We supply drive units to a large maker of classroom robots, and they reopen our price every year. For the next round they want one complete wheel drive, ready to screw on: a micro gear motor with wheel, encoder and mounting bracket. It's a cheap product, so cost comes first, and they'll take 200,000 a year. Use is indoors and dry. Children will hold the wheels, and teachers should be able to pull a wheel off by hand.

The ratings are 6 V, 100:1, about 1 W and a 43 mm wheel. Each wheel carries 3 N. I want 0.3 m/s running free, 0.034 N m at the wheel in normal running and 0.1 N m for a short push. Now and then it has to take 0.17 N m without anything breaking. The robot needs to know its travel in steps of 0.1 mm or finer, in both directions. Keep it under 55 mm from tail to wheel face, and under 40 g.

The motor and gearbox have to keep the N20 section, 12 by 10 mm. Their chassis has two M2 screws 18 mm apart under the motor. They also use their own wheels and plates, so keep the 3 mm D shaft, 2.5 over the flat and 10 long, and two M1.6 threads 9 mm apart in the front face. Their six-wire cable has a 1.5 mm pitch JST ZH plug, comes from above and brings motor power plus 3.3 or 5 V. We're a small-motor maker with no cutters for very fine gear teeth, and assembly is hand work with simple fixtures, so nothing should need adjusting by eye.

---

**1. What the wheel asks of the drive**

A 43 mm wheel covers 135 mm a turn, so 0.3 m/s needs 133 rpm. I set 150 rpm, which at 100:1 puts the rotor at 15,000 rpm.

There are three load cases:
- Running: 0.034 N m at the wheel.
- Stall: at least 0.1 N m from the motor.
- Abuse: 0.17 N m from outside, with 3 N on the wheel. This sizes the gears and shaft.

**2. A hundred to one inside 12 × 10 mm**

A wheel gear beside the motor's axis must stay inside the outline, which caps the gear centres near 3.6 mm.

Three meshes would need 4.64:1 each. The pinion's pitch diameter would be 7.2/5.64 = 1.28 mm. At module 0.15 its root would be about 1 mm, even with profile shift, which leaves no steel round the 1 mm rotor shaft. Four meshes fit: 35/12 × 37/11 × 35/13 × 38/10 = 100.37. All have module 0.15 and 3.6 mm centres. The train folds back and forth between the motor's axis and two 0.6 mm pins, so the output stays in line with the motor.

At 0.17 N m the last mesh carries 170/2.85 = 60 N. On a face of 1.8 mm that is 60/(1.8 × 0.15) = 222 MPa, or about 440 MPa at the root with a form factor near 2. Case-hardened 16MnCr5, with 800 MPa or more even in its core, takes this now and then, but not in steady running against a stall.

We can't cut teeth this fine, so the gears are metal injection moulded. Each wheel and its pinion then come as one piece.

**3. Three brass plates hold every centre**

The plates are 0.8 mm strip, 12 × 10, with a gearbox length of 9 mm. A closed housing would keep fluff out but adds a piece and needs room outside the gears, which already reach within 0.15 mm of the outline. I leave the gears open and greased.

Two posts are riveted into the rear plate. A 2.3 mm stem on each passes through the middle plate and enters the front plate with 0.01 mm clearance, so no plate needs aligning by eye.

**4. An overhung wheel on a 3 mm shaft**

The wheel's middle lies 9.2 mm beyond the middle of the output bush. The shaft's other bearing is a 0.8 mm pilot in the middle plate, 5.3 mm behind the bush. With 3 N on the wheel the bush carries 3 × 14.5/5.3 = 8 N.

The weak section is the 1.2 mm journal on which the second gear spins. The output gear's load puts 22 N on the pilot, and 22 × 2.6/0.17 = 335 MPa there. The wheel load adds 80 MPa. The second gear's push on the journal is left out, since it acts mostly the other way. Hardened 420 stainless steel yields near 1,350 MPa, over three times their sum of 415 MPa, which covers the sharp step at the journal's end.

**5. A motor that gives the torque on 6 V**

Two ferrite arcs sit in a drawn steel can round a 7.4 mm, three-tooth rotor with a 0.2 mm air gap. Each coil has 200 turns of 0.07 mm wire, about 17 ohms. In delta that is 11 ohms between the brushes, so the stall current is 6/11 = 0.55 A.

I estimate 1.6 mN m of stall torque and 92% per mesh: 1.6 × 100.37 × 0.72 = 116 mN m at the wheel. Running at 0.034 N m takes 29% of the stall torque and about 0.21 A, or 1.3 W.

**6. Counting at the rotor**

Fourteen poles on the wheel shaft would give 28 edges a turn, or 4.8 mm. The same disc on the motor's tail gives 28 × 100.37 = 2,810 edges, or 0.05 mm. Two Hall latches stand 90° apart, 0.45 mm off the disc's rim. With seven pole pairs that is 1.75 periods, so the two channels are a quarter period apart and the host reads direction too.

The board is soldered to the motor terminals and rests on the end cap's boss. The socket opens upward. The cable ends there, and the unit needs no other.

**7. Held from above, screwed from below**

A bracket on the front face would have to stand between gearbox and wheel, and reach back to the chassis screws under the motor. A closed ring won't pass the gearbox's corners or the board. I use an open ABS saddle that drops over the can.

- Each wall is sprung 0.05 mm by the can.
- The feet stand 0.1 mm clear of the chassis, so the two M2 screws clamp the motor.
- A 0.3 mm lip catches the can's front edge and holds the motor lengthwise.

**8. A wheel to pull off, a tyre to stay on**

The hub, of glass-filled polyamide, takes 6 mm of the shaft in a D bore. Three short ribs, 0.1 mm tight, grip it, as yet too hard for a hand. The natural rubber tyre is moulded 1.1 mm under the hub and has a bead in a 2 mm groove, so it needs no glue. I estimate that it grips at more than twice the stall torque.

**Making, at 200,000 a year**

- Plates, terminals, brushes and laminations: stamped. Holes that set gear centres are reamed in one jig per plate.
- Can: deep drawn, then tapped.
- Hub, bracket and end cap: injection moulded, the first two with draft. The tyre is transfer moulded in rubber.
- Gears: metal injection moulded, with bores reamed. The motor pinion stays unhardened to keep its press fit; the others are case-hardened.
- Output shaft, bush, posts and rotor spacer: turned, the shaft then hardened. Sleeves and gear spacers: cut from tube. Rotor shaft: cut from wire, hardened and ground.
- Encoder board: etched, then its parts are soldered on.
- Bought: magnets, wire, commutator, varistor, motor bushes, thrust washers, pins, screws, Hall latches, socket and encoder disc.

**Assembly**

1. Fit the front bush and magnets in the can.
2. Build the rotor, and press its spacer on to a gauged length.
3. Weld the brushes to the terminals and fit these and the rear bush in the cap.
4. Put the rotor into the open cap while a fork spreads the brushes. Slide both into the can and bend its two tabs in.
5. Press on the motor pinion, solder the board and glue on the disc against a gauge.
6. Screw the riveted rear plate to the can. Add the first gear, middle plate, sleeves and spacers.
7. Insert the output shaft with its gears, grease, and close the front plate with two screws.
8. Test both ways. Add the bracket, then the wheel.

For service, the wheel will pull off once its ribs and bore suit a hand, the bracket lifts off and two screws open the gearbox. The motor is closed for good.

**Check against the brief**

- 6 V, 100:1: met, 100.37:1.
- 43 mm wheel: met by calculation. A tyre moulded at 43 mm would stretch to √(43² + 28.8² − 27.7²) = 43.7 on the hub, and the moulding seam on the tread adds 0.2. The tyre is therefore moulded at 42.1 mm: √(42.1² + 28.8² − 27.7²) + 0.2 = 43.0.
- 0.3 m/s: 0.34 by calculation; to be tested.
- 0.034 N m at about 1 W, and 0.1 N m short push: 1.3 W and 0.116 N m by calculation; to be tested. The buyer must say whether 1.3 W is near enough to 1 W.
- 0.17 N m without breakage: to be tested. Gears and shaft hold by calculation. The 0.6 mm pin under the third gear carries some 45 N at its front end and belongs in that test, once its bending has been worked out. The hub is the weak spot: the flat's edge sees 3 × 170/(5.4 × 1.1²) = 78 MPa, above ABS's yield. An ABS hub would dent, and repeated stalls would give the wheel play. The hub is therefore moulded in PA6-GF30, which bears some 100 MPa even when damp.
- 3 N on the wheel: met: 80 MPa from the wheel and 67 from the running torque, tripled for the sharp step, make 440 MPa in the turning shaft, under hardened 420's fatigue limit of some 600.
- Steps of 0.1 mm, both directions: met in the count, 0.05 mm, but missed just after a reversal. The last mesh's backlash hides 0.015 × 21.5/2.85 = 0.11 mm at the tread. The running clearances of the third gear and the output shaft, 0.03 mm each, can add 0.06 × 21.5/2.85 = 0.45 mm. The host must allow for this. Closer bearings would still leave the backlash, so I ask the buyer: can the robot's software take up over half a millimetre at each reversal?
- Under 55 mm: met, 50 mm with end play.
- Under 40 g: estimated at 33 g; to be weighed.
- Wheel off by hand: missed. In ABS I estimate 40 N, and 140 N for a bore moulded 0.05 mm small. PA6-GF30 is about two and a half times as stiff even when damp, which makes these 100 N and 350 N. The first is hard on so small a wheel and the second is beyond a hand. The ribs and the bore's tolerance must be worked out again for a hand's pull, and tried.
- N20 section, shaft, threads, M2 pitch and plug: met, with 12 × 10 mm; 3 mm less 0.03 for the bush, 2.5 over the flat and 10 long; two M1.6 9 mm apart; 18 mm; six-way JST ZH at 1.5 mm.
- Ready to screw on: missed, the bracket has pockets for two M2 nuts, but the nuts aren't in the model yet and must be added.
- 3.3 or 5 V for the sensors: met, the Hall latches run from 2.5 V. Their outputs are open-drain, so the host must supply the pull-up resistors, which the buyer has to confirm.
- No adjusting by eye: met, stops, keys and gauges set the positions.
- Cost: not costed; pieces, tools and hand work must be priced before we make an offer.

Still open: the gears can pick up fluff. A cover needs room outside 12 × 10 mm, so I ask the buyer whether it may have it. A bracket at the wide end of its tolerance sits loose until screwed down; its 0.05 mm grip must be raised to cover that tolerance. There is no fuse or driver, so the host must limit a stall, which puts 3.3 W into the motor. A child holding the wheel stalls it, and the motor could overheat and burn someone. The host must cut the power when the encoder stops counting under drive, and let the motor cool before it tries again. The buyer must agree to this before release.

The model below doesn't yet have ribs and a bore that suit a hand's pull, the two M2 nuts, or a bracket grip that covers its tolerance. It can't be released without them.

design.py (build123d, millimetres) builds the pieces and their assembly, and ends with product, the parts list, where each made piece names the folder of its shop programs. Its other words: bodies: what moves as one, the first standing still; joins: how the copies of a body hold; joints: a tree, each at 0 in the pose drawn; couples: gears, screws, belts and cables; rolls: how it runs on the floor; cables: drawn only; order: each copy with the way it comes from, and how far; show: about six seconds of the product at work; stands: false if it is held, hung or bolted down; mounted: what a wall, door or bench holds; along: threaded on before the wire is fixed; part_of: the larger machine; in_place: wound, tied or threaded where it sits; carries: the load of its use; yearly: how many are made in a year; spec: the ratings, loads, sizes and flows of such a product; drives: what moves each axis. Part 1 of 2:

FILE: design.py
"""N20 gear motor, 6 V and 100:1, with Hall encoder, saddle bracket and 43 mm wheel.

Pieces on the motor's axis have z along it, toward the wheel, and y up. Most *_AT sizes are measured along it from the can's front face.
"""

from math import acos, cos, degrees, pi, radians, sin, tan

from build123d import *


PRESS, FINE_PRESS, SOFT_PRESS = 0.03, 0.02, 0.04  # interference: as a rule, in reamed holes under 2 mm, and in polyamide
LIGHT_PRESS = 0.01  # for the keyed commutator, and for the gear pins, whose m6 adds 0.002 to 0.008
CRUSH, RIB_D = 0.1, 0.6  # a press fit in plastic grips by ribs or barbs, which take up the mould's tolerance
RUN, LOCATE = 0.03, 0.01  # clearance of the bearings, and of the pilots that set the gears' centres
PLAY = 0.05  # other clearances, and end play
BREAK, EDGE, LEAD_IN = 0.05, 0.1, 0.3  # chamfers beside narrow seats, on small ends and bores, and where larger pieces go together
DRAFT = 1

# Tyre
TYRE_D, TYRE_W = 42.1, 19  # as moulded; stretched over the hub, it measures 43 across the seam
TYRE_STRETCH = 1.1  # moulded this much under the hub, it grips with three times the stall torque
CROWN_DROP, SHOULDER_R = 1.1, 2.1
DISH_D, DISH_DEPTH, LIP_D, LIP_L = 33, 0.25, 29.6, 1.5  # the sidewalls sink toward the bore, whose mouth leads the hub in
GROOVES, GROOVE_W, GROOVE_DEPTH = 18, 2.9, 1
GROOVE_FLARE = 22  # the walls lean more, so that four mould segments draw out of them
WAVE = [(0.95, 2), (1.3, 4.4), (0.1, 10)]  # half of a groove's centre line: round the tyre, and from its middle plane
SEAM_W, SEAM_H = 0.4, 0.1  # moulding seam round the middle of the tread
WHEEL_AT, WHEEL_TURN, SHAFT_TURN = 18, 10.5, 272

# Hub
HUB_D, HUB_W = 28.8, 17.6
FINGERS, FINGER_W, FINGER_T, FINGER_R = 12, 4, 2.9, 0.6
WEB_T, BEAD_W, BEAD_D, FLANGE_T = 1.6, 2, 26.2, 1.1  # the tyre's bead lies in a groove round the web
RIM_T, SPOKES, SPOKE_T, WINDOW_D, WINDOW_PCD = 1.8, 6, 1, 4.5, 16  # outer face
BOSS_D, BOSS_L, SPOKE_H, WEB_R = 6.6, 10, 3.2, 0.5
BORE_RIBS, BORE_RIB_W, BORE_RIB_L = (200, 270, 340), 0.4, 1.5  # three short ribs press the shaft on the bore's flat: about 100 N on and off, and far more in a tight bore
BORE_FLOOR, VENT_D = 1.5, 1.5  # the shaft's end seats on the bore's floor

# Bracket
BRACKET_W, BRACKET_L, BRACKET_TOP, BRACKET_R = 14.5, 12, 1.15, 0.3
BRACKET_GRIP, BRACKET_DRAW = 0.05, 0.1  # each wall is sprung by the can, and the feet stand clear so that the screws clamp it
CATCH_W, CATCH_H = 5, 0.3  # a lip in the roof lies between the can's front edge and the rear plate, and holds the motor along its axis
EAR_SPAN, EAR_W, EAR_T, EAR_R, EAR_BLEND = 26.6, 8.4, 2.4, 0.4, 0.5
HOLE_PITCH, NUT_PITCH = 18, 18.7  # N20 bracket: two M2, 18 apart; a nut drops in beside the wall and slides in under it
NUT_AF, NUT_DEPTH, SLOT_W = 4.15, 1, 2.4  # for ISO 4032 M2 nuts, or the heads of M2 screws
ARCH_W, ARCH_H = 2.8, 3.1  # the opening for the nut in each wall

# Gearbox frame
PLATE_W, PLATE_H, PLATE_T, PLATE_R = 12, 10, 0.8, 0.9
GEARBOX_L, MIDDLE_AT = 9, 3.1
FRONT_AT = GEARBOX_L - PLATE_T
CORNER_CUT, CORNER_R = (1.3, -0.5), 1.2  # the middle plate's open corner
SPARE_HOLE = (-0.2, -2.6)  # takes a third pin at higher ratios
INDEX_R = 0.5  # notch in the rear plate's top edge
POST_X, POST_Y, POST_D = 4.1, 3.1, 3
POSTS = [(POST_X, POST_Y), (-POST_X, -POST_Y)]
STEM_D, STEM_TAP, STEM_DRILL, STEM_MOUTH, SLEEVE_BORE = 2.3, 3.2, 3.9, 2.1, 2.4  # one stem pilots the middle and the front plate
SPIGOT_L = 0.3  # how far the stem enters the front plate
RIVET_D, RIVET_HEAD_D = 1.8, 2.4
THREAD, THREAD_PITCH, FINE_PITCH = 1.6, 0.35, 0.2  # M1.6; the fine pitch gives the can's face two and a half turns
PLATE_HEAD_D, MOTOR_HEAD_D, SINK_OVER, SCREW_HOLE = 2.8, 2.4, 0.1, 1.7  # JCIS 10-70 No. 0 flat heads, types 3 and 1
PLATE_SINK_D, MOTOR_SINK_D = PLATE_HEAD_D + SINK_OVER, MOTOR_HEAD_D + SINK_OVER
RECESS_L, RECESS_W, RECESS_DEPTH = 1.5, 0.35, 0.45  # cross recess
PLATE_SCREW_L, MOTOR_SCREW_L = 3, 2
MOUNT_PITCH = 9  # N20 front face: two M1.6
MOTOR_SCREW_PITCH = 7.4
BUSH_D, BUSH_PROUD, BUSH_FLANGE_D, BUSH_FLANGE_T = 4, 0.7, 4.6, 0.25  # N20 front face: pilot 4 x 0.7

# Gear train, 35/12 x 37/11 x 35/13 x 38/10 = 100.37
MODULE, PRESSURE_ANGLE, BACKLASH, CENTRES, PIN_ANGLE = 0.15, 20, 0.015, 3.6, -35
PIN_D, LONG_PIN_L, SHORT_PIN_L, SPACER_D, SPACER_BORE = 0.6, 9, 6, 1.1, 0.7  # the spacers are drawn tube, slim enough to clear the output gear
PIN_A = (CENTRES * cos(radians(PIN_ANGLE)), CENTRES * sin(radians(PIN_ANGLE)))
PIN_B = (-PIN_A[0], -PIN_A[1])
SHAFT_D, SHAFT_FLAT, SHAFT_OUT, FLAT_L = 3, 2.5, 10, 8.8  # N20 output: 3 mm D shaft, 10 out of the front plate
PILOT_D, JOURNAL_D, KNURL_D, GUIDE_L = 0.8, 1.2, 2, 0.5  # a plain guide centres the output gear before the knurl bites
ROTOR_SHAFT_D = 1
# Tips keep a land of 0.4 module and roots are fully round. The wheels' long teeth keep a contact ratio near 1.3 with the bearings' play taken up.
GEARS = {  # bore, then each ring of teeth: count, profile shift, tip diameter, diameter at which the root's round begins, from, to
    "Motor pinion": (ROTOR_SHAFT_D - FINE_PRESS, (12, 0.5, 2.22, 1.66, 1, 2.3)),
    "First gear": (PIN_D + RUN, (35, -0.05, 5.6, 5.04, 1.1, 1.8), (11, 0.4, 2.04, 1.47, 1.8, 5.1)),
    "Second gear": (JOURNAL_D + RUN, (37, -0.4, 5.8, 5.25, 4.2, 4.8), (13, 0.4, 2.35, 1.8, 4.8, 6)),
    "Third gear": (PIN_D + RUN, (35, -0.4, 5.48, 4.94, 5.1, 5.9), (10, 0.45, 1.9, 1.37, 5.9, 8.15)),
    "Output gear": (KNURL_D, (38, -0.45, 5.92, 5.39, 6.1, 7.9)),
}
SHOULDER_W, SHOULDER_H = 0.55, 0.25  # keeps the first two gears' faces off the plates
WELL_D, WELL_DEPTH, WELL_AT = 0.8, 0.15, 1.75  # a well in each wheel's back sinks the gate's scar

# Motor, size N20
CAN_D, CAN_FLATS, CAN_L, CAN_T, CAN_EDGE_R, CAN_CORNER_R = 12, 10, 14, 0.5, 0.9, 2
KEY_W, KEY_L, KEY_STEP = 1.8, 1.5, 0.2
FLUTE_X, FLUTE_L, FLUTE_R, FLUTE_DEPTH = 1.9, 5, 0.35, 0.25  # two flutes in each flat part the magnets and keep them at the wall
DIMPLE_R, DIMPLE_DEPTH, DIMPLE_ANGLE = 0.5, 0.35, 25  # each magnet stops on two dimples
TAB_W, TAB_L, TAB_SLIT, TAB_BEND = 1.6, 1.4, 0.5, 30
CAP_T, CAP_BOSS_D, CAP_BOSS_H, CAP_BOSS_R = 1, 5, 1, 0.15
SPOT_D, SPOT_DEPTH, SPOT_AT = 1.7, 0.2, (3, 2)  # sunk spot beside the plus terminal
CAP_SPIGOT_L, CAP_WALL, CAP_HOLE = 2, 0.9, 1.5
MAGNET_BORE, MAGNET_L, GLUE = 7.8, 8, 0.03
ROTOR_D, SHOE_T, SLOT_GAP, TOOTH_W, ROOT_D, POLES = 7.4, 0.55, 1, 1.6, 2.4, 3
LAMINATIONS, LAMINATION_T, CORE_AT = 18, 0.35, -9.35
CORE_L = LAMINATIONS * LAMINATION_T
MAGNET_AT = CORE_AT + CORE_L / 2
PEG_D, PEG_H, PEG_R = 0.6, 0.15, 3.05  # half-sheared pegs lock each lamination in the next
COIL_FROM, COIL_TO, COIL_T, WIRE_D = 1.25, 2.55, 0.95, 0.07
COMMUTATOR_D, COMMUTATOR_L, COMMUTATOR_GAP, COMMUTATOR_NOSE = 1.8, 4.1, 0.15, 0.25  # the nose parts the brushes
COMMUTATOR_TURN = 90  # a gap passes a brush while its coil faces a magnet
CLAW_FROM, CLAW_TO, CLAW_W, CLAW_T, CLAW_L = 1.25, 1.6, 1, 0.3, 0.8  # three claws in the core's slots time the commutator
RISER_FROM, RISER_T, RISER_R, RISER_W = 1.2, 0.2, 2.6, 0.5
VARISTOR_D, VARISTOR_BORE, VARISTOR_T = 4.5, 2.2, 0.5
WASHER_D, WASHER_T = 1.8, 0.2
ROTOR_SPACER_D, ROTOR_SPACER_L = 2, 1  # pressed on to a gauged length from the commutator, 0.7 clear of the core, whose height then doesn't count
NOSE_FLANGE_D, NOSE_FLANGE_T, TAIL_BUSH_D, TAIL_BUSH_L = 4.4, 0.5, 3, 1.4
ROTOR_SHAFT_AT, ROTOR_SHAFT_L = -22.2, 24.5
ROTOR_FLOAT = 0.15  # end play each way, more than can and cap stray
TERMINAL_PITCH, TERMINAL_W, TERMINAL_T, TERMINAL_L, TERMINAL_EYE = 7.2, 1.1, 0.3, 3.5, 0.5
LUG_W, LUG_L, BARB_AT, BARB_L = 2.6, 2.2, 0.3, 0.5  # the terminal's lug bears on the cap's floor when the plug pulls on the board
HOLDER_W, HOLDER_H, HOLDER_WALL = 4.2, 1.2, 0.8  # the cap's pocket for the lug
BRUSH_T, BRUSH_W, BRUSH_BEND_R, BRUSH_REACH, BRUSH_ROOT = 0.07, 0.9, 0.3, 0.7, 1.2
FORK_W, FORK_L = 0.1, 2.6  # two fingers, so that one bears while the other bounces
BRUSH_FREE = 5  # degrees that the leaf is bent further than it sits: 0.3 mm and 0.05 N at the commutator
CAP_AT = -CAN_L - CAP_T

# Encoder
BOARD_W, BOARD_T, BOARD_TOP, BOARD_HOLE = 12, 1, 13, 2
BOARD_SIDE, BOARD_FOOT, BOARD_FOOT_W = 2, 3.7, 4.4  # below the axis, the sides end first and the lower edge tapers
BOARD_AT = CAP_AT - CAP_BOSS_H
TERMINAL_HOLE, LEAD_HOLE, LEAD_OUT = 1.3, 0.7, 0.5
DISC_D, DISC_T, DISC_AT = 9, 2.8, -21
HALL_W, HALL_H, HALL_T, HALL_R, HALL_ANGLES = 4.1, 3, 1.5, 5.7, (45, 135)  # TO-92S case
HALL_PITCH, HALL_LEAD, HALL_LIFT = 1.27, 0.4, 0.1
WAYS, WAY_PITCH, CONTACT_D = 6, 1.5, 0.5  # JST ZH, side entry
SOCKET_W, SOCKET_H, SOCKET_L, SOCKET_WALL, SOCKET_FLOOR, SOCKET_AT = 10.5, 3.7, 4.6, 0.55, 1, 8.1
SOCKET_BAY_W, SOCKET_BAY_L, SOCKET_BAY_DEPTH = 7, 2.2, 0.5
SOCKET_SLOT_W, SOCKET_SLOT_L, CONTACT_H, CONTACT_L, CONTACT_ROW = 1.2, 2.2, 2.3, 4.9, 7.1
WAY_X = [(k - (WAYS - 1) / 2) * WAY_PITCH for k in range(WAYS)]

FOOT = (Align.CENTER, Align.CENTER, Align.MIN)
HEAD = (Align.CENTER, Align.CENTER, Align.MAX)


def polar(r, angle):
    return r * cos(radians(angle)), r * sin(radians(angle))


def turned(outline):
    """A turned body from its outline of (radius, z)."""
    with BuildPart() as body:
        with BuildSketch(Plane.XZ):
            Polygon(*outline, align=None)
        revolve(axis=Axis.Z)
    return body.part


def ring(outside, bore, length, edge=0):
    with BuildPart() as body:
        Cylinder(outside / 2, length, align=FOOT)
        if edge:
            chamfer(body.edges().filter_by(GeomType.CIRCLE), edge)
        if bore:
            Hole(bore / 2)
    return body.part


def ribbed_bore(bore, shaft, angles):
    """A moulded bore with crush ribs that stand into the shaft."""
    with BuildSketch() as section:
        Circle(bore / 2)
        with Locations(*[polar((shaft - CRUSH + RIB_D) / 2, angle) for angle in angles]):
            Circle(RIB_D / 2, mode=Mode.SUBTRACT)
    return section.sketch


# Wheel


def tread_section(drop=0, side=0):
    """The crowned section out from the axis; drop lowers the crown, side widens it."""
    r, half = TYRE_D / 2 - drop, TYRE_W / 2 + side
    fall = CROWN_DROP * (half / (TYRE_W / 2)) ** 2
    with BuildSketch(Plane.XZ) as section:
        with BuildLine():
            ThreePointArc((r - fall, -half), (r, 0), (r - fall, half))
            Polyline((r - fall, half), (0, half), (0, -half), (r - fall, -half))
        make_face()
        if not drop:
            fillet(section.vertices().group_by(Axis.X)[-1], SHOULDER_R)
        Polygon((r - SEAM_H, -SEAM_W), (r + SEAM_H, 0), (r - SEAM_H, SEAM_W), align=None)
    return section.sketch


def tread_groove():
    """One S-shaped groove, facing +x."""
    wave = [(-y, -z) for y, z in WAVE[::-1]] + [(0, 0)] + WAVE
    with BuildPart() as groove:
        for r in (TYRE_D / 2 - GROOVE_DEPTH - CROWN_DROP - 0.5, TYRE_D / 2 + 0.5):
            above = [r - TYRE_D / 2 + CROWN_DROP * (2 * z / TYRE_W) ** 2 for _, z in wave]
            halves = [GROOVE_W / 2 + height * tan(radians(GROOVE_FLARE)) for height in above]
            with BuildSketch(Plane.YZ.offset(r)):
                with BuildLine():
                    left = Spline([(y - half, z) for (y, z), half in zip(wave, halves)])
                    right = Spline([(y + half, z) for (y, z), half in zip(wave, halves)])
                    Line(left @ 0, right @ 0)
                    Line(left @ 1, right @ 1)
                make_face()
        loft(ruled=True)
        revolve(tread_section(GROOVE_DEPTH, 1).rotate(Axis.Z, 180), Axis.Z, mode=Mode.SUBTRACT)
    return groove.part


def make_tyre():
    """As moulded, before it is stretched over the hub."""
    groove, half = tread_groove(), TYRE_W / 2
    bead, seat = (BEAD_D - TYRE_STRETCH) / 2, (HUB_D - TYRE_STRETCH) / 2
    side = [(bead, BEAD_W / 2), (seat, BEAD_W / 2), (seat, half - LIP_L), (LIP_D / 2, half - DISH_DEPTH), (DISH_D / 2, half), (0, half)]
    bore = turned([(r, -z) for r, z in side[::-1]] + side)
    with BuildPart() as tyre:
        revolve(tread_section(), Axis.Z)
        add(bore, mode=Mode.SUBTRACT)
        with PolarLocations(0, GROOVES):
            add(groove, mode=Mode.SUBTRACT)
    return tyre.part


BORE_END = GEARBOX_L + SHAFT_OUT - WHEEL_AT


def make_hub():
    r, half, web, bead, flange = HUB_D / 2, HUB_W / 2, WEB_T / 2, BEAD_W / 2, BEAD_W / 2 + FLANGE_T
    slope, root, boss = tan(radians(DRAFT)), HUB_D / 2 - FINGER_T, BOSS_D / 2
    lean, boss_lean = (half - flange) * slope, (BOSS_L / 2 - web) * slope
    with BuildPart() as finger:  # twelve fingers, which a reflex sensor can count
        with BuildSketch(Plane.XY.offset(-flange)) as section:
            Circle(r - PLAY)
            with Locations((root + PLAY, 0)):
                Rectangle(FINGER_T + 1, FINGER_W, align=(Align.MIN, Align.CENTER), mode=Mode.INTERSECT)
            fillet(section.vertices(), FINGER_R)
        extrude(amount=half - flange, dir=(0, 0, -1), taper=DRAFT)
        chamfer(finger.faces().sort_by(Axis.Z)[0].edges(), FINGER_R / 2)
    with BuildPart() as hub:
        with BuildSketch(Plane.XZ) as profile:
            Polygon(
                (0, -BOSS_L / 2), (boss - boss_lean, -BOSS_L / 2), (boss, -web), (root, -web), (root, -flange), (r, -flange), (r, -bead),
                (BEAD_D / 2, -bead), (BEAD_D / 2, bead), (r, bead), (r, flange), (r - lean, half), (r - RIM_T + lean, half),
                (r - RIM_T, flange), (root, web), (boss, web), (boss - boss_lean, BOSS_L / 2), (0, BOSS_L / 2), align=None,
            )
            fillet(profile.vertices().filter_by_position(Axis.X, boss - PLAY / 2, boss + PLAY), WEB_R)
        revolve(axis=Axis.Z)
        with PolarLocations(0, FINGERS, 180 / FINGERS):
            add(finger.part)
        with BuildSketch(Plane.XY.offset(web)):
            with PolarLocations((boss + r - RIM_T) / 2, SPOKES):
                Rectangle(r - RIM_T - boss + 0.6, SPOKE_T)
        extrude(amount=SPOKE_H, taper=DRAFT)
        with PolarLocations(WINDOW_PCD / 2, SPOKES, 180 / SPOKES):
            Hole(WINDOW_D / 2)
        with BuildSketch(Plane.XY.offset(BORE_END)):  # D bore for the N20's 3 mm shaft
            Circle(SHAFT_D / 2)
            with Locations((0, SHAFT_FLAT - SHAFT_D / 2)):
                Rectangle(SHAFT_D, SHAFT_D, align=(Align.CENTER, Align.MIN), mode=Mode.SUBTRACT)
        extrude(amount=-BOSS_L, mode=Mode.SUBTRACT)
        with BuildSketch(Plane.XY.offset(BORE_END)):
            with Locations(*[Rot(0, 0, angle) for angle in BORE_RIBS]):
                Rectangle(SHAFT_D / 2 + EDGE, BORE_RIB_W, align=(Align.MIN, Align.CENTER))
            Circle((SHAFT_D - RUN - CRUSH) / 2, mode=Mode.SUBTRACT)
        extrude(amount=-BORE_RIB_L)
        Hole(VENT_D / 2)
        with Locations((0, 0, BOSS_L / 2)):
            Hole(SHAFT_D / 2, BOSS_L / 2 - BORE_END - BORE_FLOOR)
        with Locations((0, 0, -BOSS_L / 2)):
            Cone(SHAFT_D / 2 + LEAD_IN, 0, SHAFT_D / 2 + LEAD_IN, align=FOOT, mode=Mode.SUBTRACT)
    return hub.part


# Bracket


BRACKET_AXIS = CAN_FLATS / 2 - BRACKET_DRAW  # the motor's axis above the feet
BRACKET_FRONT = BRACKET_L - EAR_W / 2


def bracket_channel():
    """The room for the can: its section above the axis, two walls that grip its sides, and the arches for the nuts."""
    grip, top, slope = CAN_D / 2 - BRACKET_GRIP, BRACKET_AXIS + CAN_FLATS / 2, tan(radians(DRAFT / 2))
    foot, crown = grip + BRACKET_AXIS * slope, grip - CAN_FLATS / 2 * slope
    side = [(foot + LEAD_IN, -1), (foot + LEAD_IN, 0), (foot, LEAD_IN), (crown, top)]
    ramp = BRACKET_FRONT - 2 * CAN_EDGE_R * (1 - cos(radians(45)))  # touches the can's rounded edge at 45 degrees
    with BuildPart() as channel:
        with BuildSketch(Plane.XZ):
            with Locations((0, BRACKET_AXIS)):
                Circle(CAN_D / 2)
                Rectangle(BRACKET_W, CAN_D, align=(Align.CENTER, Align.MAX))
            Polygon(*side, *[(-x, z) for x, z in side[::-1]], align=None, mode=Mode.INTERSECT)
        extrude(amount=BRACKET_L, both=True)
        with BuildSketch(Plane.YZ):
            Polygon((ramp, top), (ramp + CATCH_H, top - CATCH_H), (BRACKET_L, top - CATCH_H), (BRACKET_L, top), align=None)
        extrude(amount=CATCH_W / 2, both=True, mode=Mode.SUBTRACT)
        Box(BRACKET_W, ARCH_W, ARCH_H, align=FOOT)
    return channel.part


def make_bracket():
    """z = 0 is the underside of the feet and y = 0 the line of the screws."""
    channel, wall = bracket_channel(), BRACKET_W / 2 - (EAR_T + EAR_BLEND) * tan(radians(DRAFT / 2))
    with BuildPart() as bracket:
        with BuildSketch():
            with Locations((0, BRACKET_FRONT - BRACKET_L / 2)):
                RectangleRounded(BRACKET_W, BRACKET_L, BRACKET_R)
        extrude(amount=BRACKET_AXIS + CAN_FLATS / 2 + BRACKET_TOP, taper=DRAFT / 2)
        fillet(bracket.edges().group_by(Axis.Z)[-1], BRACKET_R / 2)
        with BuildPart() as ears:
            with BuildSketch():
                SlotOverall(EAR_SPAN, EAR_W)
            extrude(amount=EAR_T, taper=DRAFT / 2)
            fillet(ears.edges().group_by(Axis.Z)[-1], EAR_R)
        with BuildSketch(Plane.XZ):  # the ears blend into the walls
            with Locations((0, EAR_T)):
                Rectangle(2 * (wall + EAR_BLEND), EAR_BLEND, align=(Align.CENTER, Align.MIN))
            with Locations((0, EAR_T + EAR_BLEND)), GridLocations(2 * (wall + EAR_BLEND), 0, 2, 1):
                Circle(EAR_BLEND, mode=Mode.SUBTRACT)
        extrude(amount=EAR_W / 2 - EAR_R - PLAY, both=True)
        add(channel, mode=Mode.SUBTRACT)
        with BuildSketch(Plane.XY.offset(EAR_T - NUT_DEPTH)):
            for pitch in (HOLE_PITCH, NUT_PITCH):
                with PolarLocations(pitch / 2, 2):
                    RegularPolygon(NUT_AF / 2, 6, major_radius=False, rotation=30)
            with PolarLocations((HOLE_PITCH + NUT_PITCH) / 4, 2):
                Rectangle((NUT_PITCH - HOLE_PITCH) / 2, NUT_AF / cos(radians(30)))
        extrude(amount=ARCH_H - EAR_T + NUT_DEPTH, mode=Mode.SUBTRACT)
        with BuildSketch():
            SlotCenterToCenter(NUT_PITCH, SLOT_W)
        extrude(amount=EAR_T, mode=Mode.SUBTRACT)
    return bracket.part


# Gearbox frame

MOTOR_PILOT_D = BUSH_D + PRESS + LOCATE  # slips over the motor's nose bush


def plate_outline():
    return RectangleRounded(PLATE_W, PLATE_H, PLATE_R)


def behind(*places):
    """Places on a plate's back, for holes that are sunk from there."""
    return [Pos(*place) * Rot(180, 0, 0) for place in places]


def make_rear_plate():
    with BuildPart() as plate:
        with BuildSketch():
            plate_outline()
            with Locations((0, PLATE_H / 2)):
                Circle(INDEX_R, mode=Mode.SUBTRACT)
        extrude(amount=PLATE_T)
        Hole(MOTOR_PILOT_D / 2)
        with Locations((*PIN_A, PLATE_T)):
            CounterSinkHole((PIN_D - LIGHT_PRESS) / 2, PIN_D / 2 + BREAK, counter_sink_angle=90)
        with Locations((0, 0, PLATE_T)), PolarLocations(MOTOR_SCREW_PITCH / 2, 2):
            CounterSinkHole(SCREW_HOLE / 2, MOTOR_SINK_D / 2, counter_sink_angle=90)
        with Locations(*behind(*POSTS)):
            CounterSinkHole(RIVET_D / 2, RIVET_HEAD_D / 2, counter_sink_angle=90)
    return plate.part


def make_middle_plate():
    with BuildPart() as plate:
        with BuildSketch() as outline:
            Rectangle(PLATE_W, PLATE_H)
            with Locations(CORNER_CUT):
                Rectangle(PLATE_W, PLATE_H, align=(Align.MIN, Align.MAX), mode=Mode.SUBTRACT)
            inner, *outer = outline.vertices().sort_by_distance((0, 0, 0))
            fillet(outer, PLATE_R)
            fillet(outline.vertices().sort_by_distance((0, 0, 0))[0], CORNER_R)
        extrude(amount=PLATE_T)
        Hole((PILOT_D + RUN) / 2)
        with Locations((0, 0, PLATE_T)), Locations(PIN_B, SPARE_HOLE):
            CounterSinkHole((PIN_D - LIGHT_PRESS) / 2, PIN_D / 2 + BREAK, counter_sink_angle=90)
        with Locations(*behind(*POSTS)):
            CounterSinkHole((STEM_D + LOCATE) / 2, STEM_D / 2 + BREAK, counter_sink_angle=90)
    return plate.part


def make_front_plate():
    with BuildPart() as plate:
        with BuildSketch():
            plate_outline()
        extrude(amount=PLATE_T)
        Hole(BUSH_D / 2)
        with Locations(*behind(PIN_A, PIN_B)):
            CounterSinkHole((PIN_D + LOCATE) / 2, PIN_D / 2 + EDGE, counter_sink_angle=90)
        with PolarLocations(MOUNT_PITCH / 2, 2):
            Hole(THREAD / 2)
        with Locations((0, 0, PLATE_T)), Locations(*POSTS):
            CounterSinkHole((STEM_D + LOCATE) / 2, PLATE_SINK_D / 2, counter_sink_angle=90)
        with Locations(*behind(*POSTS)):
            CounterSinkHole((STEM_D + LOCATE) / 2, STEM_D / 2 + BREAK, counter_sink_angle=90)
    return plate.part


POST_L = FRONT_AT + SPIGOT_L  # it ends under the screw's head, which clamps front plate, sleeve and middle plate
SLEEVE_AT = MIDDLE_AT + PLATE_T
SLEEVE_L = FRONT_AT - SLEEVE_AT


def make_post():
    """As riveted over in the rear plate."""
    tail, head, stem = RIVET_D / 2, RIVET_HEAD_D / 2, STEM_D / 2
    with BuildPart() as post:
        add(turned([(0, 0), (head, 0), (tail, head - tail), (tail, PLATE_T), (POST_D / 2, PLATE_T), (POST_D / 2, MIDDLE_AT), (stem, MIDDLE_AT), (stem, POST_L - BREAK), (stem - BREAK, POST_L), (0, POST_L)]))
        with Locations((0, 0, POST_L)):
            CounterSinkHole(THREAD / 2, STEM_MOUTH / 2, STEM_TAP, counter_sink_angle=90)
            Hole((THREAD - THREAD_PITCH) / 2, STEM_DRILL)
    return post.part


def make_post_sleeve():
    return ring(POST_D, SLEEVE_BORE, SLEEVE_L)


BUSH_AT = FRONT_AT - BUSH_FLANGE_T
BUSH_L = BUSH_FLANGE_T + PLATE_T + BUSH_PROUD


def flanged_bush(flange_d, flange_t, length, bore):
    r = (BUSH_D + PRESS) / 2
    return turned([(bore / 2, 0), (flange_d / 2, 0), (flange_d / 2, flange_t), (r, flange_t), (r, length - EDGE), (r - EDGE, length), (bore / 2, length)])


def make_output_bush():
    return flanged_bush(BUSH_FLANGE_D, BUSH_FLANGE_T, BUSH_L, SHAFT_D)


def countersunk_screw(head_d, length):
    """z = 0 is the top of the head."""
    r, head, sink = THREAD / 2, head_d / 2, (head_d + SINK_OVER) / 2
    with BuildPart() as screw:
        add(turned([(0, 0), (0, -length), (r - 2 * EDGE, -length), (r, 2 * EDGE - length), (r, r - sink), (head, head - sink), (head, 0)]))
        with PolarLocations(0, 2, angular_range=180):
            Box(RECESS_L, RECESS_W, RECESS_DEPTH, align=HEAD, mode=Mode.SUBTRACT)
    return screw.part


def make_plate_screw():
    return countersunk_screw(PLATE_HEAD_D, PLATE_SCREW_L)


def make_motor_screw():
    return countersunk_screw(MOTOR_HEAD_D, MOTOR_SCREW_L)


def make_long_pin():
    return ring(PIN_D, 0, LONG_PIN_L, EDGE)


def make_short_pin():
    return ring(PIN_D, 0, SHORT_PIN_L, EDGE)


# Gear train


def gear_outline(teeth, shift, tip_d, foot_d):
    """Involute teeth with round roots, one of them on +x."""
    alpha = radians(PRESSURE_ANGLE)
    pitch_r, tip, foot = MODULE * teeth / 2, tip_d / 2, foot_d / 2
    base, thick = pitch_r * cos(alpha), MODULE * (pi / 2 + 2 * shift * tan(alpha)) - BACKLASH / 2

    def half_angle(r):
        roll = acos(min(base / r, 1))
        return degrees(thick / (2 * pitch_r) + tan(alpha) - alpha - tan(roll) + roll)

    with BuildSketch() as outline:
        with BuildLine():
            for k in range(teeth):
                middle = 360 * k / teeth
                up, down = ([polar(r, middle + side * half_angle(r)) for r in (foot, (foot + tip) / 2, tip)] for side in (-1, 1))
                ThreePointArc(up)
                ThreePointArc(up[-1], polar(tip, middle), down[-1])
                flank = ThreePointArc(down[::-1])
                TangentArc(down[0], polar(foot, middle + 360 / teeth - half_angle(foot)), tangent=flank % 1)
        make_face()
    return outline.sketch


def spur_gear(name, shoulder=False, well=True):
    """z = 0 is the back of the wheel."""
    bore, *rings = GEARS[name]
    outlines = [gear_outline(*teeth) for *teeth, _, _ in rings]
    with BuildPart() as gear:
        for outline, (*_, start, end) in zip(outlines, rings):
            extrude(outline.moved(Pos(0, 0, start - gear_at(name))), end - start, dir=(0, 0, 1))
        if shoulder:
            Cylinder(bore / 2 + SHOULDER_W, SHOULDER_H, align=HEAD)
        Hole(bore / 2)
        ends = gear.faces().filter_by(Plane.XY).sort_by(Axis.Z)
        chamfer([end.inner_wires()[0].edge() for end in (ends[0], ends[-1])], EDGE)
        if well:
            with Locations((WELL_AT, 0, 0)):
                Cylinder(WELL_D / 2, WELL_DEPTH, align=FOOT, mode=Mode.SUBTRACT)
    return gear.part


def gear_at(name):
    return GEARS[name][1][-2]


def gear_end(name):
    return GEARS[name][-1][-1]


def make_motor_pinion():
    return spur_gear("Motor pinion", well=False)


def make_first_gear():
    return spur_gear("First gear", shoulder=True)


def make_second_gear():
    return spur_gear("Second gear", shoulder=True)


def make_third_gear():
    return spur_gear("Third gear")


def make_output_gear():
    return spur_gear("Output gear")


LONG_SPACER_AT = gear_end("First gear") + 2 * PLAY
LONG_SPACER_L = FRONT_AT - LONG_SPACER_AT
SHORT_SPACER_L = gear_at("Third gear") - 2 * PLAY - SLEEVE_AT


def make_long_spacer():
    return ring(SPACER_D, SPACER_BORE, LONG_SPACER_L)


def make_short_spacer():
    return ring(SPACER_D, SPACER_BORE, SHORT_SPACER_L)


SHAFT_L = GEARBOX_L + SHAFT_OUT - MIDDLE_AT
SHAFT_STEPS = [  # diameter, where it ends, and the chamfer at which it starts
    (PILOT_D, PLATE_T + PLAY, EDGE),
    (JOURNAL_D, gear_at("Output gear") - MIDDLE_AT, BREAK),
    (KNURL_D - LOCATE, gear_at("Output gear") - MIDDLE_AT + GUIDE_L, EDGE),
    (KNURL_D + PRESS, gear_end("Output gear") - MIDDLE_AT, 0),  # the crests of a straight knurl
    (SHAFT_D - RUN, SHAFT_L, 0),
]


def make_output_shaft():
    outline, start = [(0, 0)], 0
    for d, end, lead in SHAFT_STEPS:
        outline += [(d / 2 - lead, start)] * bool(lead) + [(d / 2, start + lead), (d / 2, end)]
        start = end
    with BuildPart() as shaft:
        add(turned([*outline, (0, SHAFT_L)]))
        chamfer(shaft.edges().filter_by(GeomType.CIRCLE).sort_by(Axis.Z)[-1], LEAD_IN)
        with Locations((0, SHAFT_FLAT - SHAFT_D / 2, SHAFT_L)):
            Box(SHAFT_D, SHAFT_D, FLAT_L, align=(Align.CENTER, Align.MIN, Align.MAX), mode=Mode.SUBTRACT)
    return shaft.part


# Motor


def can_section(inset=0):
    with BuildSketch() as section:
        Circle(CAN_D / 2 - inset)
        Rectangle(CAN_D + 1, CAN_FLATS - 2 * inset, mode=Mode.INTERSECT)
        fillet(section.vertices().filter_by(lambda v: abs(v.Y) > 1), CAN_CORNER_R - inset)
    return section.sketch


def can_form(inset=0, length=CAN_L):
    """The can's outside, or with inset its inside, from the front face at z = 0 backward."""
    section = can_section(inset)
    with BuildPart() as form:
        extrude(section.moved(Pos(0, 0, -inset)), length - inset, dir=(0, 0, -1))
        fillet(form.edges().group_by(Axis.Z)[-1], CAN_EDGE_R - inset)
    return form.part


def tab_section(thickness=CAN_T, length=TAB_L):
    """A closing tab, bent in from its root."""
    root = Vector(CAN_D / 2 - CAN_T, TAB_L - CAN_L)
    tip = root + Vector(polar(length, -90 - TAB_BEND))
    with BuildSketch(Plane.XZ) as section:
        Polygon(root, tip, tip + Vector(polar(thickness, -TAB_BEND)), root + (thickness, 0), align=None)
    return section.sketch


def dents(inset=0):
    """Flutes and dimples as they stand in from the can's outside, or with inset from its inside."""
    dimple_r, dimple_at = CAN_D / 2 - inset + DIMPLE_R - DIMPLE_DEPTH, MAGNET_AT + MAGNET_L / 2 + DIMPLE_R - GLUE
    with BuildPart() as flute:
        with BuildSketch(Plane.XZ):
            SlotOverall(FLUTE_L, 2 * FLUTE_R, rotation=90)
            split(bisect_by=Plane.YZ)
        revolve(axis=Axis.Z)
    with BuildPart() as struck:
        with Locations((0, 0, MAGNET_AT)), GridLocations(2 * FLUTE_X, CAN_FLATS + 2 * (FLUTE_R - FLUTE_DEPTH - inset), 2, 2):
            add(flute.part)
        with Locations(*[(*polar(dimple_r, turn + side * DIMPLE_ANGLE), dimple_at) for turn in (0, 180) for side in (1, -1)]):
            Sphere(DIMPLE_R)
    return struck.part


def make_can(closed=True):
    """closed: with its flutes and dimples, and the two tabs bent in over the end cap."""
    outside, inside, tab = can_form(), can_form(CAN_T), tab_section()
    if closed:
        outside, inside = outside - dents(), inside - dents(CAN_T)
    with BuildPart() as can:
        add(outside)
        add(inside, mode=Mode.SUBTRACT)
        Hole(BUSH_D / 2)
        with PolarLocations(MOTOR_SCREW_PITCH / 2, 2):
            Hole(THREAD / 2, CAN_T)
        with Locations((0, CAN_FLATS / 2, -CAN_L)):
            Box(KEY_W, 4 * CAN_T, KEY_L, align=FOOT, mode=Mode.SUBTRACT)
        with Locations((0, 0, -CAN_L)), GridLocations(0, TAB_W + TAB_SLIT, 1, 2):
            Box(CAN_D + 1, TAB_SLIT, TAB_L, align=FOOT, mode=Mode.SUBTRACT)
        if closed:
            with Locations((0, 0, -CAN_L)):
                Box(CAN_D + 1, TAB_W, TAB_L, align=FOOT, mode=Mode.SUBTRACT)
            for turn in (0, 180):
                extrude(tab.rotate(Axis.Z, turn), TAB_W / 2, both=True)
    return can.part


def tab_notches():
    """The two ramps in the end cap that the can's tabs close on."""
    ramp = CAN_D / 2 - CAN_T
    ledge = ramp - TAB_L * tan(radians(TAB_BEND))
    with BuildPart() as notches:
        with BuildSketch(Plane.XZ):
            Polygon((ramp, TAB_L), (ledge, 0), (ledge, -CAP_T), (CAN_D / 2 + 1, -CAP_T), (CAN_D / 2 + 1, TAB_L), align=None)
            mirror(about=Plane.YZ)
        extrude(amount=(TAB_W + TAB_SLIT) / 2, both=True)
    return notches.part


def make_end_cap():
    """z = 0 is the face that the can's rim bears on."""
    flange, spigot, room, notches = can_section(), can_section(CAN_T + PLAY), can_section(CAN_T + PLAY + CAP_WALL), tab_notches()
    seat = ribbed_bore(TAIL_BUSH_D + RUN, TAIL_BUSH_D, range(45, 360, 90))
    holder = (TERMINAL_PITCH - TERMINAL_T) / 2 - HOLDER_WALL
    with BuildPart() as cap:
        extrude(flange, -CAP_T, dir=(0, 0, 1))
        extrude(spigot, CAP_SPIGOT_L, dir=(0, 0, 1))
        extrude(room, CAP_SPIGOT_L, dir=(0, 0, 1), mode=Mode.SUBTRACT)
        with Locations((0, 0, -CAP_T)):
            Cylinder(CAP_BOSS_D / 2, CAP_BOSS_H, align=HEAD)
        fillet(cap.edges().sort_by(Axis.Z)[0], CAP_BOSS_R)
        with Locations((*SPOT_AT, -CAP_T)):
            Cylinder(SPOT_D / 2, SPOT_DEPTH, align=FOOT, mode=Mode.SUBTRACT)
        for top, length in ((CAN_FLATS / 2, KEY_L / 2), (CAN_FLATS / 2 - KEY_STEP, KEY_L - PLAY)):  # stepped key
            with Locations((0, top, 0)):
                Box(KEY_W - 2 * PLAY, CAP_WALL, length, align=(Align.CENTER, Align.MAX, Align.MIN))
        with PolarLocations(CAN_D / 2 - CAN_T - CAP_WALL, 2):  # backing for the ramps
            Box(CAP_WALL, HOLDER_W, CAP_SPIGOT_L, align=FOOT)
        with PolarLocations(holder, 2):
            Box(CAN_D / 2 - CAN_T - CAP_WALL - holder, HOLDER_W, HOLDER_H, align=(Align.MIN, Align.CENTER, Align.MIN))
        add(notches, mode=Mode.SUBTRACT)
        Hole(CAP_HOLE / 2)
        extrude(seat, TAIL_BUSH_L - WASHER_T, dir=(0, 0, -1), mode=Mode.SUBTRACT)
        with PolarLocations(TERMINAL_PITCH / 2, 2):
            Box(TERMINAL_T, LUG_W, HOLDER_H, align=FOOT, mode=Mode.SUBTRACT)
            Box(TERMINAL_T, TERMINAL_W + 2 * PLAY, CAP_T, align=HEAD, mode=Mode.SUBTRACT)
    return cap.part


def terminal_edge():
    """One edge of the terminal, from its lug over the barb to the tip."""
    half = TERMINAL_W / 2
    barb = [(half, -BARB_AT), (half + PLAY + CRUSH / 2, -BARB_AT), (half, -BARB_AT - BARB_L)]
    return [(LUG_W / 2, LUG_L), (LUG_W / 2, 0), (half, 0), *barb, (half, -TERMINAL_L)]


def make_terminal():
    """z = 0 is the shoulder that bears on the cap's floor."""
    edge = terminal_edge()
    with BuildPart() as terminal:
        with BuildSketch(Plane.YZ.offset((TERMINAL_PITCH - TERMINAL_T) / 2)) as blade:
            Polygon(*[(-u, v) for u, v in edge], *edge[::-1], align=None)
            fillet(blade.vertices().group_by(Axis.Y)[0], TERMINAL_W / 3)
            with Locations((0, TERMINAL_W / 2 - TERMINAL_L)):
                Circle(TERMINAL_EYE / 2, mode=Mode.SUBTRACT)
        extrude(amount=TERMINAL_T)
    return terminal.part


BRUSH_AT, BRUSH_X = LUG_L - CAN_L, (TERMINAL_PITCH - TERMINAL_T) / 2 - BRUSH_T


def make_brush():
    """A forked leaf whose root lies on the terminal's lug; z = 0 is its front edge."""
    x, y, r = BRUSH_X, COMMUTATOR_D / 2, BRUSH_BEND_R
    with BuildPart() as brush:
        with BuildSketch() as leaf:
            Polygon((x, -BRUSH_ROOT), (x + BRUSH_T, -BRUSH_ROOT), (x + BRUSH_T, y + BRUSH_T), (-BRUSH_REACH, y + BRUSH_T), (-BRUSH_REACH, y), (x, y), align=None)
            fillet(leaf.vertices().sort_by_distance((x + BRUSH_T, y + BRUSH_T, 0))[0], r + BRUSH_T)
            fillet(leaf.vertices().sort_by_distance((x, y, 0))[0], r)
        extrude(amount=-BRUSH_W)
        with Locations((-BRUSH_REACH, y, -BRUSH_W / 2)):
            Box(FORK_L, 4 * BRUSH_T, FORK_W, align=(Align.MIN, Align.CENTER, Align.CENTER), mode=Mode.SUBTRACT)
    return brush.part


def make_magnet():
    """The north pole is on its bore. It fills the can's round side, from flute to flute."""
    section = can_section(CAN_T + GLUE)
    with BuildPart() as magnet:
        with BuildSketch():
            add(section)
            Circle(MAGNET_BORE / 2, mode=Mode.SUBTRACT)
            with Locations((FLUTE_X + FLUTE_R, 0)):
                Rectangle(CAN_D, CAN_D, align=(Align.MIN, Align.CENTER), mode=Mode.INTERSECT)
        extrude(amount=MAGNET_L / 2, both=True)
    return magnet.part


def make_south_magnet():
    """The same arc, with the south pole on its bore."""
    return make_magnet()


NOSE_BUSH_AT = -CAN_T - NOSE_FLANGE_T
TAIL_BUSH_AT = -CAN_L - TAIL_BUSH_L + WASHER_T
WASHERS_AT = (NOSE_BUSH_AT - ROTOR_FLOAT - WASHER_T, TAIL_BUSH_AT + TAIL_BUSH_L + ROTOR_FLOAT)


def make_nose_bush():
    return flanged_bush(NOSE_FLANGE_D, NOSE_FLANGE_T, BUSH_PROUD - NOSE_BUSH_AT, ROTOR_SHAFT_D + RUN)


def make_tail_bush():
    return ring(TAIL_BUSH_D, ROTOR_SHAFT_D + RUN, TAIL_BUSH_L, EDGE)


def make_rotor_shaft():
    return ring(ROTOR_SHAFT_D, 0, ROTOR_SHAFT_L, EDGE)


def lamination_outline():
    with BuildSketch() as outline:
        Circle(ROTOR_D / 2)
        Circle(ROTOR_D / 2 - SHOE_T, mode=Mode.SUBTRACT)
        with PolarLocations(ROTOR_D / 2, POLES, 180 / POLES):
            Rectangle(4 * SHOE_T, SLOT_GAP, mode=Mode.SUBTRACT)
        with PolarLocations(0, POLES):
            Rectangle(ROTOR_D / 2 - SHOE_T / 2, TOOTH_W, align=(Align.MIN, Align.CENTER))
        Circle(ROOT_D / 2)
        fillet(outline.vertices(), LAMINATION_T / 2)
    return outline.sketch


def make_lamination():
    outline = lamination_outline()
    with BuildPart() as lamination:
        extrude(outline, LAMINATION_T, dir=(0, 0, 1))
        Hole((ROTOR_SHAFT_D - PRESS) / 2)
        with PolarLocations(PEG_R, POLES):
            Cylinder(PEG_D / 2, LAMINATION_T + PEG_H, align=FOOT)
            Cylinder(PEG_D / 2, PEG_H, align=FOOT, mode=Mode.SUBTRACT)
    return lamination.part


def make_coil():
    """Round the tooth on +x; z = 0 is the middle of the core."""
    with BuildPart() as coil:
        with BuildSketch(Plane.YZ.offset(COIL_FROM)):
            RectangleRounded(TOOTH_W + 2 * COIL_T, CORE_L + 2 * COIL_T, COIL_T)
            Rectangle(TOOTH_W, CORE_L, mode=Mode.SUBTRACT)
        extrude(amount=COIL_TO - COIL_FROM)
    return coil.part


def make_commutator():
    """Three segments, each with its riser; z = 0 bears on the core."""
    with BuildPart() as commutator:
        Cylinder(COMMUTATOR_D / 2, COMMUTATOR_L, align=HEAD)
        chamfer(commutator.edges().sort_by(Axis.Z)[0], COMMUTATOR_NOSE)
        with Locations((0, 0, -RISER_FROM)), PolarLocations(0, POLES, 180 / POLES):
            Box(RISER_R, RISER_W, RISER_T, align=(Align.MIN, Align.CENTER, Align.MAX))
        with PolarLocations(COMMUTATOR_D / 2, POLES):
            Box(2 * COMMUTATOR_GAP, COMMUTATOR_GAP, COMMUTATOR_L, align=HEAD, mode=Mode.SUBTRACT)
        with PolarLocations(0, POLES, 180 / POLES - COMMUTATOR_TURN):
            Box(CLAW_TO, CLAW_W, CLAW_T, align=(Align.MIN, Align.CENTER, Align.MAX))
        with PolarLocations(CLAW_FROM, POLES, 180 / POLES - COMMUTATOR_TURN):
            Box(CLAW_TO - CLAW_FROM, CLAW_W, CLAW_L, align=(Align.MIN, Align.CENTER, Align.MIN))
        Hole((ROTOR_SHAFT_D - LIGHT_PRESS) / 2)
    return commutator.part


def make_varistor():
    return ring(VARISTOR_D, VARISTOR_BORE, VARISTOR_T)


def make_thrust_washer():
    return ring(WASHER_D, ROTOR_SHAFT_D - SOFT_PRESS, WASHER_T)


def make_rotor_spacer():
    """z = 0 is the face toward the core."""
    bore, outside = (ROTOR_SHAFT_D - FINE_PRESS) / 2, ROTOR_SPACER_D / 2
    return turned([(bore + EDGE, 0), (outside, 0), (outside, ROTOR_SPACER_L), (bore, ROTOR_SPACER_L), (bore, EDGE)])


# Encoder; the board and its parts have z toward the disc and y up

HALL_PLACES = [Pos(*polar(HALL_R, angle)) * Rot(0, 0, angle - 90) for angle in HALL_ANGLES]
HALL_LEADS = [[polar(HALL_R, angle)[i] + polar(k * HALL_PITCH, angle - 90)[i] for i in (0, 1)] for angle in HALL_ANGLES for k in (-1, 0, 1)]
BOARD_OUTLINE = [(side * x, y) for side in (1, -1) for x, y in [(BOARD_FOOT_W / 2, -BOARD_FOOT), (BOARD_W / 2, -BOARD_SIDE), (BOARD_W / 2, BOARD_TOP)][::side]]


def make_encoder_board():
    with BuildPart() as board:
        with BuildSketch():
            Polygon(*BOARD_OUTLINE, align=None)
        extrude(amount=BOARD_T)
        Hole(BOARD_HOLE / 2)
        with PolarLocations(TERMINAL_PITCH / 2, 2):
            Hole(TERMINAL_HOLE / 2)
        with Locations(*map(tuple, HALL_LEADS), *[(x, CONTACT_ROW) for x in WAY_X]):
            Hole(LEAD_HOLE / 2)
    return board.part


def make_hall_sensor():
    """z = 0 is the board's face; the bevelled side looks at the disc."""
    with BuildPart() as sensor:
        with BuildSketch(Plane.XY.offset(HALL_LIFT)) as case:
            Rectangle(HALL_W, HALL_T)
            chamfer(case.vertices().group_by(Axis.Y)[0], HALL_T / 2)
        extrude(amount=HALL_H)
        with Locations((0, 0, HALL_LIFT)), GridLocations(HALL_PITCH, 0, 3, 1):
            Box(HALL_LEAD, HALL_LEAD, HALL_LIFT + BOARD_T + LEAD_OUT, align=HEAD)
    return sensor.part


def make_socket():
    """z = 0 is the board's face; the mouth looks along +y."""
    with BuildPart() as socket:
        Box(SOCKET_W, SOCKET_L, SOCKET_H, align=(Align.CENTER, Align.MIN, Align.MIN))
        with Locations((0, SOCKET_FLOOR, SOCKET_FLOOR)):
            Box(SOCKET_W - 2 * SOCKET_WALL, SOCKET_L, SOCKET_H - SOCKET_FLOOR - SOCKET_WALL, align=(Align.CENTER, Align.MIN, Align.MIN), mode=Mode.SUBTRACT)
        with Locations((0, SOCKET_L, SOCKET_FLOOR)):  # bay for the plug's catch
            Box(SOCKET_BAY_W, SOCKET_BAY_L, SOCKET_BAY_DEPTH, align=(Align.CENTER, Align.MAX, Align.MAX), mode=Mode.SUBTRACT)
        with Locations((0, SOCKET_L, CONTACT_H)):  # keyways for the plug
            Box(SOCKET_W, SOCKET_SLOT_L, SOCKET_SLOT_W, align=(Align.CENTER, Align.MAX, Align.CENTER), mode=Mode.SUBTRACT)
        with Locations(*[Pos(x, 0, CONTACT_H) * Rot(90, 0, 0) for x in WAY_X]):
            Hole(CONTACT_D / 2)
    return socket.part


def make_socket_contact():
    with BuildPart() as contact:
        with BuildLine(Plane.YZ):
            FilletPolyline((0, -BOARD_T - LEAD_OUT), (0, CONTACT_H), (CONTACT_L, CONTACT_H), radius=CONTACT_D)
        with BuildSketch(Plane.XY.offset(-BOARD_T - LEAD_OUT)):
            Circle(CONTACT_D / 2)
        sweep()
    return contact.part


def make_magnet_disc():
    return ring(DISC_D, ROTOR_SHAFT_D + GLUE, DISC_T, 2 * EDGE)


# Places

AXIS_Z = TYRE_D / 2 + SEAM_H
ON_AXIS = Location(Plane((0, 0, AXIS_Z), x_dir=(-1, 0, 0), z_dir=(0, 1, 0)))
ON_BOARD = Location(Plane((0, BOARD_AT - BOARD_T, AXIS_Z), x_dir=(1, 0, 0), z_dir=(0, -1, 0)))


def at(z, xy=(0, 0), turn=0):
    return ON_AXIS * Pos(*xy, z) * Rot(0, 0, turn)


def point(z, xy=(0, 0)):
    return [round(v, 4) for v in at(z, xy).position]


def gear_places():
    """Each gear, turned so that a gap of its wheel meets the teeth of the pinion before it."""
    centres = [(0, 0), PIN_A, (0, 0), PIN_B, (0, 0)]
    toward = [PIN_ANGLE, PIN_ANGLE + 180, PIN_ANGLE + 180, PIN_ANGLE]
    names, turns = list(GEARS), [PIN_ANGLE]
    for driver, follower, line in zip(names, names[1:], toward):
        pinion, wheel = GEARS[driver][-1][0], GEARS[follower][1][0]
        turns.append(line + 180 + (180 - pinion * (turns[-1] - line)) / wheel)
    return {name: at(gear_at(name), xy, turn) for name, xy, turn in zip(names, centres, turns)}

if __name__ == "__main__":
    post, sleeve, plate_screw, motor_screw = make_post(), make_post_sleeve(), make_plate_screw(), make_motor_screw()
    terminal, brush, lamination, coil, washer = make_terminal(), make_brush(), make_lamination(), make_coil(), make_thrust_washer()
    hall, contact, meshed = make_hall_sensor(), make_socket_contact(), gear_places()
    assembly = Compound(children=[
        Pos(0, -BRACKET_FRONT, AXIS_Z - BRACKET_AXIS) * make_bracket(),  # Bracket-1
        at(0) * make_can(),  # Can-1
        at(MAGNET_AT) * make_magnet(),  # Magnet-1
        at(MAGNET_AT, turn=180) * make_south_magnet(),  # South magnet-1
        at(NOSE_BUSH_AT) * make_nose_bush(),  # Nose bush-1
        at(-CAN_L) * make_end_cap(),  # End cap-1
        at(TAIL_BUSH_AT) * make_tail_bush(),  # Tail bush-1
        *[at(-CAN_L, turn=turn) * terminal for turn in (0, 180)],  # Terminal
        *[at(BRUSH_AT, turn=turn) * brush for turn in (0, 180)],  # Brush
        at(ROTOR_SHAFT_AT) * make_rotor_shaft(),  # Rotor shaft-1
        *[at(CORE_AT + k * LAMINATION_T) * lamination for k in range(LAMINATIONS)],  # Lamination
        *[at(CORE_AT + CORE_L / 2, turn=k * 360 / POLES) * coil for k in range(POLES)],  # Coil
        at(CORE_AT, turn=COMMUTATOR_TURN) * make_commutator(),  # Commutator-1
        at(CORE_AT - RISER_FROM - RISER_T - VARISTOR_T) * make_varistor(),  # Varistor-1
        at(WASHERS_AT[0] - ROTOR_SPACER_L) * make_rotor_spacer(),  # Rotor spacer-1
        *[at(z) * washer for z in WASHERS_AT],  # Thrust washer
        at(0) * make_rear_plate(),  # Rear plate-1
        *[at(PLATE_T, polar(MOTOR_SCREW_PITCH / 2, turn)) * motor_screw for turn in (0, 180)],  # Motor screw
        *[at(0, xy) * post for xy in POSTS],  # Post
        at(MIDDLE_AT) * make_middle_plate(),  # Middle plate-1
        *[at(SLEEVE_AT, xy) * sleeve for xy in POSTS],  # Post sleeve
        at(FRONT_AT) * make_front_plate(),  # Front plate-1
        *[at(GEARBOX_L, xy) * plate_screw for xy in POSTS],  # Plate screw
        at(BUSH_AT) * make_output_bush(),  # Output bush-1
        at(0, PIN_A) * make_long_pin(),  # Long pin-1
        at(GEARBOX_L - SHORT_PIN_L, PIN_B) * make_short_pin(),  # Short pin-1
        at(LONG_SPACER_AT, PIN_A) * make_long_spacer(),  # Long spacer-1
        at(SLEEVE_AT, PIN_B) * make_short_spacer(),  # Short spacer-1
        meshed["Motor pinion"] * make_motor_pinion(),  # Motor pinion-1
        meshed["First gear"] * make_first_gear(),  # First gear-1
        meshed["Second gear"] * make_second_gear(),  # Second gear-1
        meshed["Third gear"] * make_third_gear(),  # Third gear-1
        meshed["Output gear"] * make_output_gear(),  # Output gear-1
        at(MIDDLE_AT, turn=SHAFT_TURN) * make_output_shaft(),  # Output shaft-1
        at(WHEEL_AT, turn=SHAFT_TURN) * make_hub(),  # Hub-1
        at(WHEEL_AT, turn=WHEEL_TURN) * make_tyre(),  # Tyre-1
        ON_BOARD * Pos(0, 0, -BOARD_T) * make_encoder_board(),  # Encoder board-1
        *[ON_BOARD * place * hall for place in HALL_PLACES],  # Hall sensor
        ON_BOARD * Pos(0, SOCKET_AT) * make_socket(),  # Socket-1
        *[ON_BOARD * Pos(x, CONTACT_ROW) * contact for x in WAY_X],  # Socket contact
        at(DISC_AT) * make_magnet_disc(),  # Magnet disc-1
    ])


def made(name, material, finish, **more):
    return {name: {"folder": name.lower().replace(" ", "_"), "material": material, "finish": finish, **more}}


def bought(name, sold_as, material, finish, **more):
    return {name: {"bought": sold_as, "material": material, "finish": finish, **more}}


def copies(name, count):
    return [f"{name}-{k + 1}" for k in range(count)]


def screw_thread(sink_d, length, pitch):
    return [{"male": True, "d": THREAD, "pitch": pitch, "from": [0, 0, (THREAD - sink_d) / 2], "to": [0, 0, -length]}]


def hinge(name, body, z, xy=(0, 0)):
    return {"name": name, "type": "hinge", "on": "frame", "moves": body, "at": point(z, xy), "axis": ALONG}


def mesh(follows, drive, pinion, wheel):
    return {"follows": follows, "drive": drive, "ratio": -GEARS[wheel][1][0] / GEARS[pinion][-1][0], "between": [f"{pinion}-1", f"{wheel}-1"]}


def coil_lead(tooth, sweep):
    """An end of the coil on that tooth, led round behind the winding to the riser that lies sweep degrees on."""
    behind, inside = CORE_AT - (COIL_T + RISER_FROM) / 2, COIL_FROM
    way = [point(CORE_AT - COIL_T, polar(COIL_TO - COIL_T if sweep > 90 else COIL_TO, tooth))]
    way += [point(behind, polar(inside if sweep > 90 else COIL_TO, tooth + sweep * k / 4)) for k in (1, 2, 3)]
    way.append(point(CORE_AT - RISER_FROM, polar(RISER_R - RISER_W / 2, tooth + sweep)))
    headings = [[round(v, 3) for v in (Vector(b) - Vector(a)).normalized()] for a, b in zip(way[:1] + way, way[1:] + way[-1:])]
    return {"d": WIRE_D, "finish": "copper", "through": [["rotor", place, heading] for place, heading in zip(way, headings)]}


def put(*names, way, travel):
    return {"put": list(names), "from": way, "travel": travel}


ALONG, BACK, UP = [0, 1, 0], [0, -1, 0], [0, 0, 1]
CAN_THREADS = [{"male": False, "d": THREAD, "pitch": FINE_PITCH, "from": [x, 0, 0], "to": [x, 0, -CAN_T]} for x in (MOTOR_SCREW_PITCH / 2, -MOTOR_SCREW_PITCH / 2)]
GEAR_STEEL = "case-hardening steel 16MnCr5"
SOCKET_NAME = "socket JST ZH S6B-ZR, 6 ways, 1.5 mm, 1 A"
STACK, COILS, TERMINALS, CONTACTS = copies("Lamination", LAMINATIONS), copies("Coil", POLES), copies("Terminal", 2), copies("Socket contact", WAYS)

product = {
    "name": "N20 micro gear motor with encoder, bracket and wheel",
    "yearly": 200000,
    "pieces": {
        **made("Tyre", "rubber NR", "black rubber"),
        **made("Hub", "PA6-GF30", "white plastic"),
        **made("Bracket", "ABS", "white plastic", flexible=True),
        **made("Rear plate", "brass C260", "brass"),
        **made("Middle plate", "brass C260", "brass"),
        **made("Front plate", "brass C260", "brass"),
        **made("Post", "brass C260", "brass", set=True),
        **made("Post sleeve", "brass C260", "brass"),
        **made("Long spacer", "brass C260", "brass"),
        **made("Short spacer", "brass C260", "brass"),
        **made("Output bush", "phosphor bronze", "bronze"),
        **made("Output shaft", "stainless steel 420", "stainless steel"),
        **made("Motor pinion", "alloy steel 42CrMo4", "blackened steel"),
        **made("First gear", GEAR_STEEL, "blackened steel"),
        **made("Second gear", GEAR_STEEL, "blackened steel"),
        **made("Third gear", GEAR_STEEL, "blackened steel"),
        **made("Output gear", GEAR_STEEL, "blackened steel"),
        **made("Can", "steel DC01", "zinc steel", set=True, threads=CAN_THREADS),
        **made("End cap", "PA6-GF30", "black plastic"),
        **made("Terminal", "phosphor bronze", "tin"),
        **made("Brush", "phosphor bronze", "silver", flexible=True),  # strip clad with AgPd30 where it rubs
        **made("Rotor shaft", "stainless steel 420", "stainless steel"),
        **made("Lamination", "electrical steel M270-35A", "steel"),
        **made("Rotor spacer", "brass C360", "brass"),
        **made("Encoder board", "FR4", "#a3a04e plastic"),
        **bought("Magnet", "ferrite arc magnet 11 x 7.8 x 8, 110 degrees, magnetised radially, north pole inside, marked red", "ferrite", "dark grey plastic", grams=0.6),
        **bought("South magnet", "ferrite arc magnet 11 x 7.8 x 8, 110 degrees, magnetised radially, south pole inside", "ferrite", "dark grey plastic", grams=0.6),
        **bought("Coil", "enamelled copper wire 0.07, 200 turns over polyester slot tape", "copper", "copper", grams=0.13),
        **bought("Commutator", "commutator 1.8 x 4.1, bore 0.99, 3 segments clad with AgCuNi on an insulating core with 3 claws", "copper", "copper", grams=0.04),
        **bought("Varistor", "ring varistor 4.5 x 2.2 x 0.5, 9 V", "ceramic", "grey plastic", grams=0.03),
        **bought("Thrust washer", "graphite-filled polyamide thrust washer 0.96 x 1.8 x 0.2, push fit", "PA6", "black plastic"),
        **bought("Nose bush", "flanged sintered bush 1 x 4 x 1.7, oiled", "sintered bronze", "bronze"),
        **bought("Tail bush", "sintered bush 1 x 3 x 1.4, oiled", "sintered bronze", "bronze"),
        **bought("Long pin", "hardened dowel pin 0.6 m6 x 9, 60 HRC, greased", "bearing steel 100Cr6", "steel"),
        **bought("Short pin", "hardened dowel pin 0.6 m6 x 6, 60 HRC, greased", "bearing steel 100Cr6", "steel"),
        **bought("Plate screw", "countersunk screw M1.6 x 3, JCIS 10-70 No. 0 type 3, with locking patch", "steel", "zinc steel", threads=screw_thread(PLATE_SINK_D, PLATE_SCREW_L, THREAD_PITCH)),
        **bought("Motor screw", "countersunk screw M1.6 x 0.2 x 2, JCIS 10-70 No. 0 type 1, with locking patch", "steel", "zinc steel", threads=screw_thread(MOTOR_SINK_D, MOTOR_SCREW_L, FINE_PITCH)),
        **bought("Hall sensor", "Hall latch DRV5013ADQLPG, TO-92S, 2.5 to 38 V, 3 mA", "plastic", "black plastic", grams=0.1),
        **bought("Socket", SOCKET_NAME, "PA6", "#ecebe4 plastic", grams=0.12),
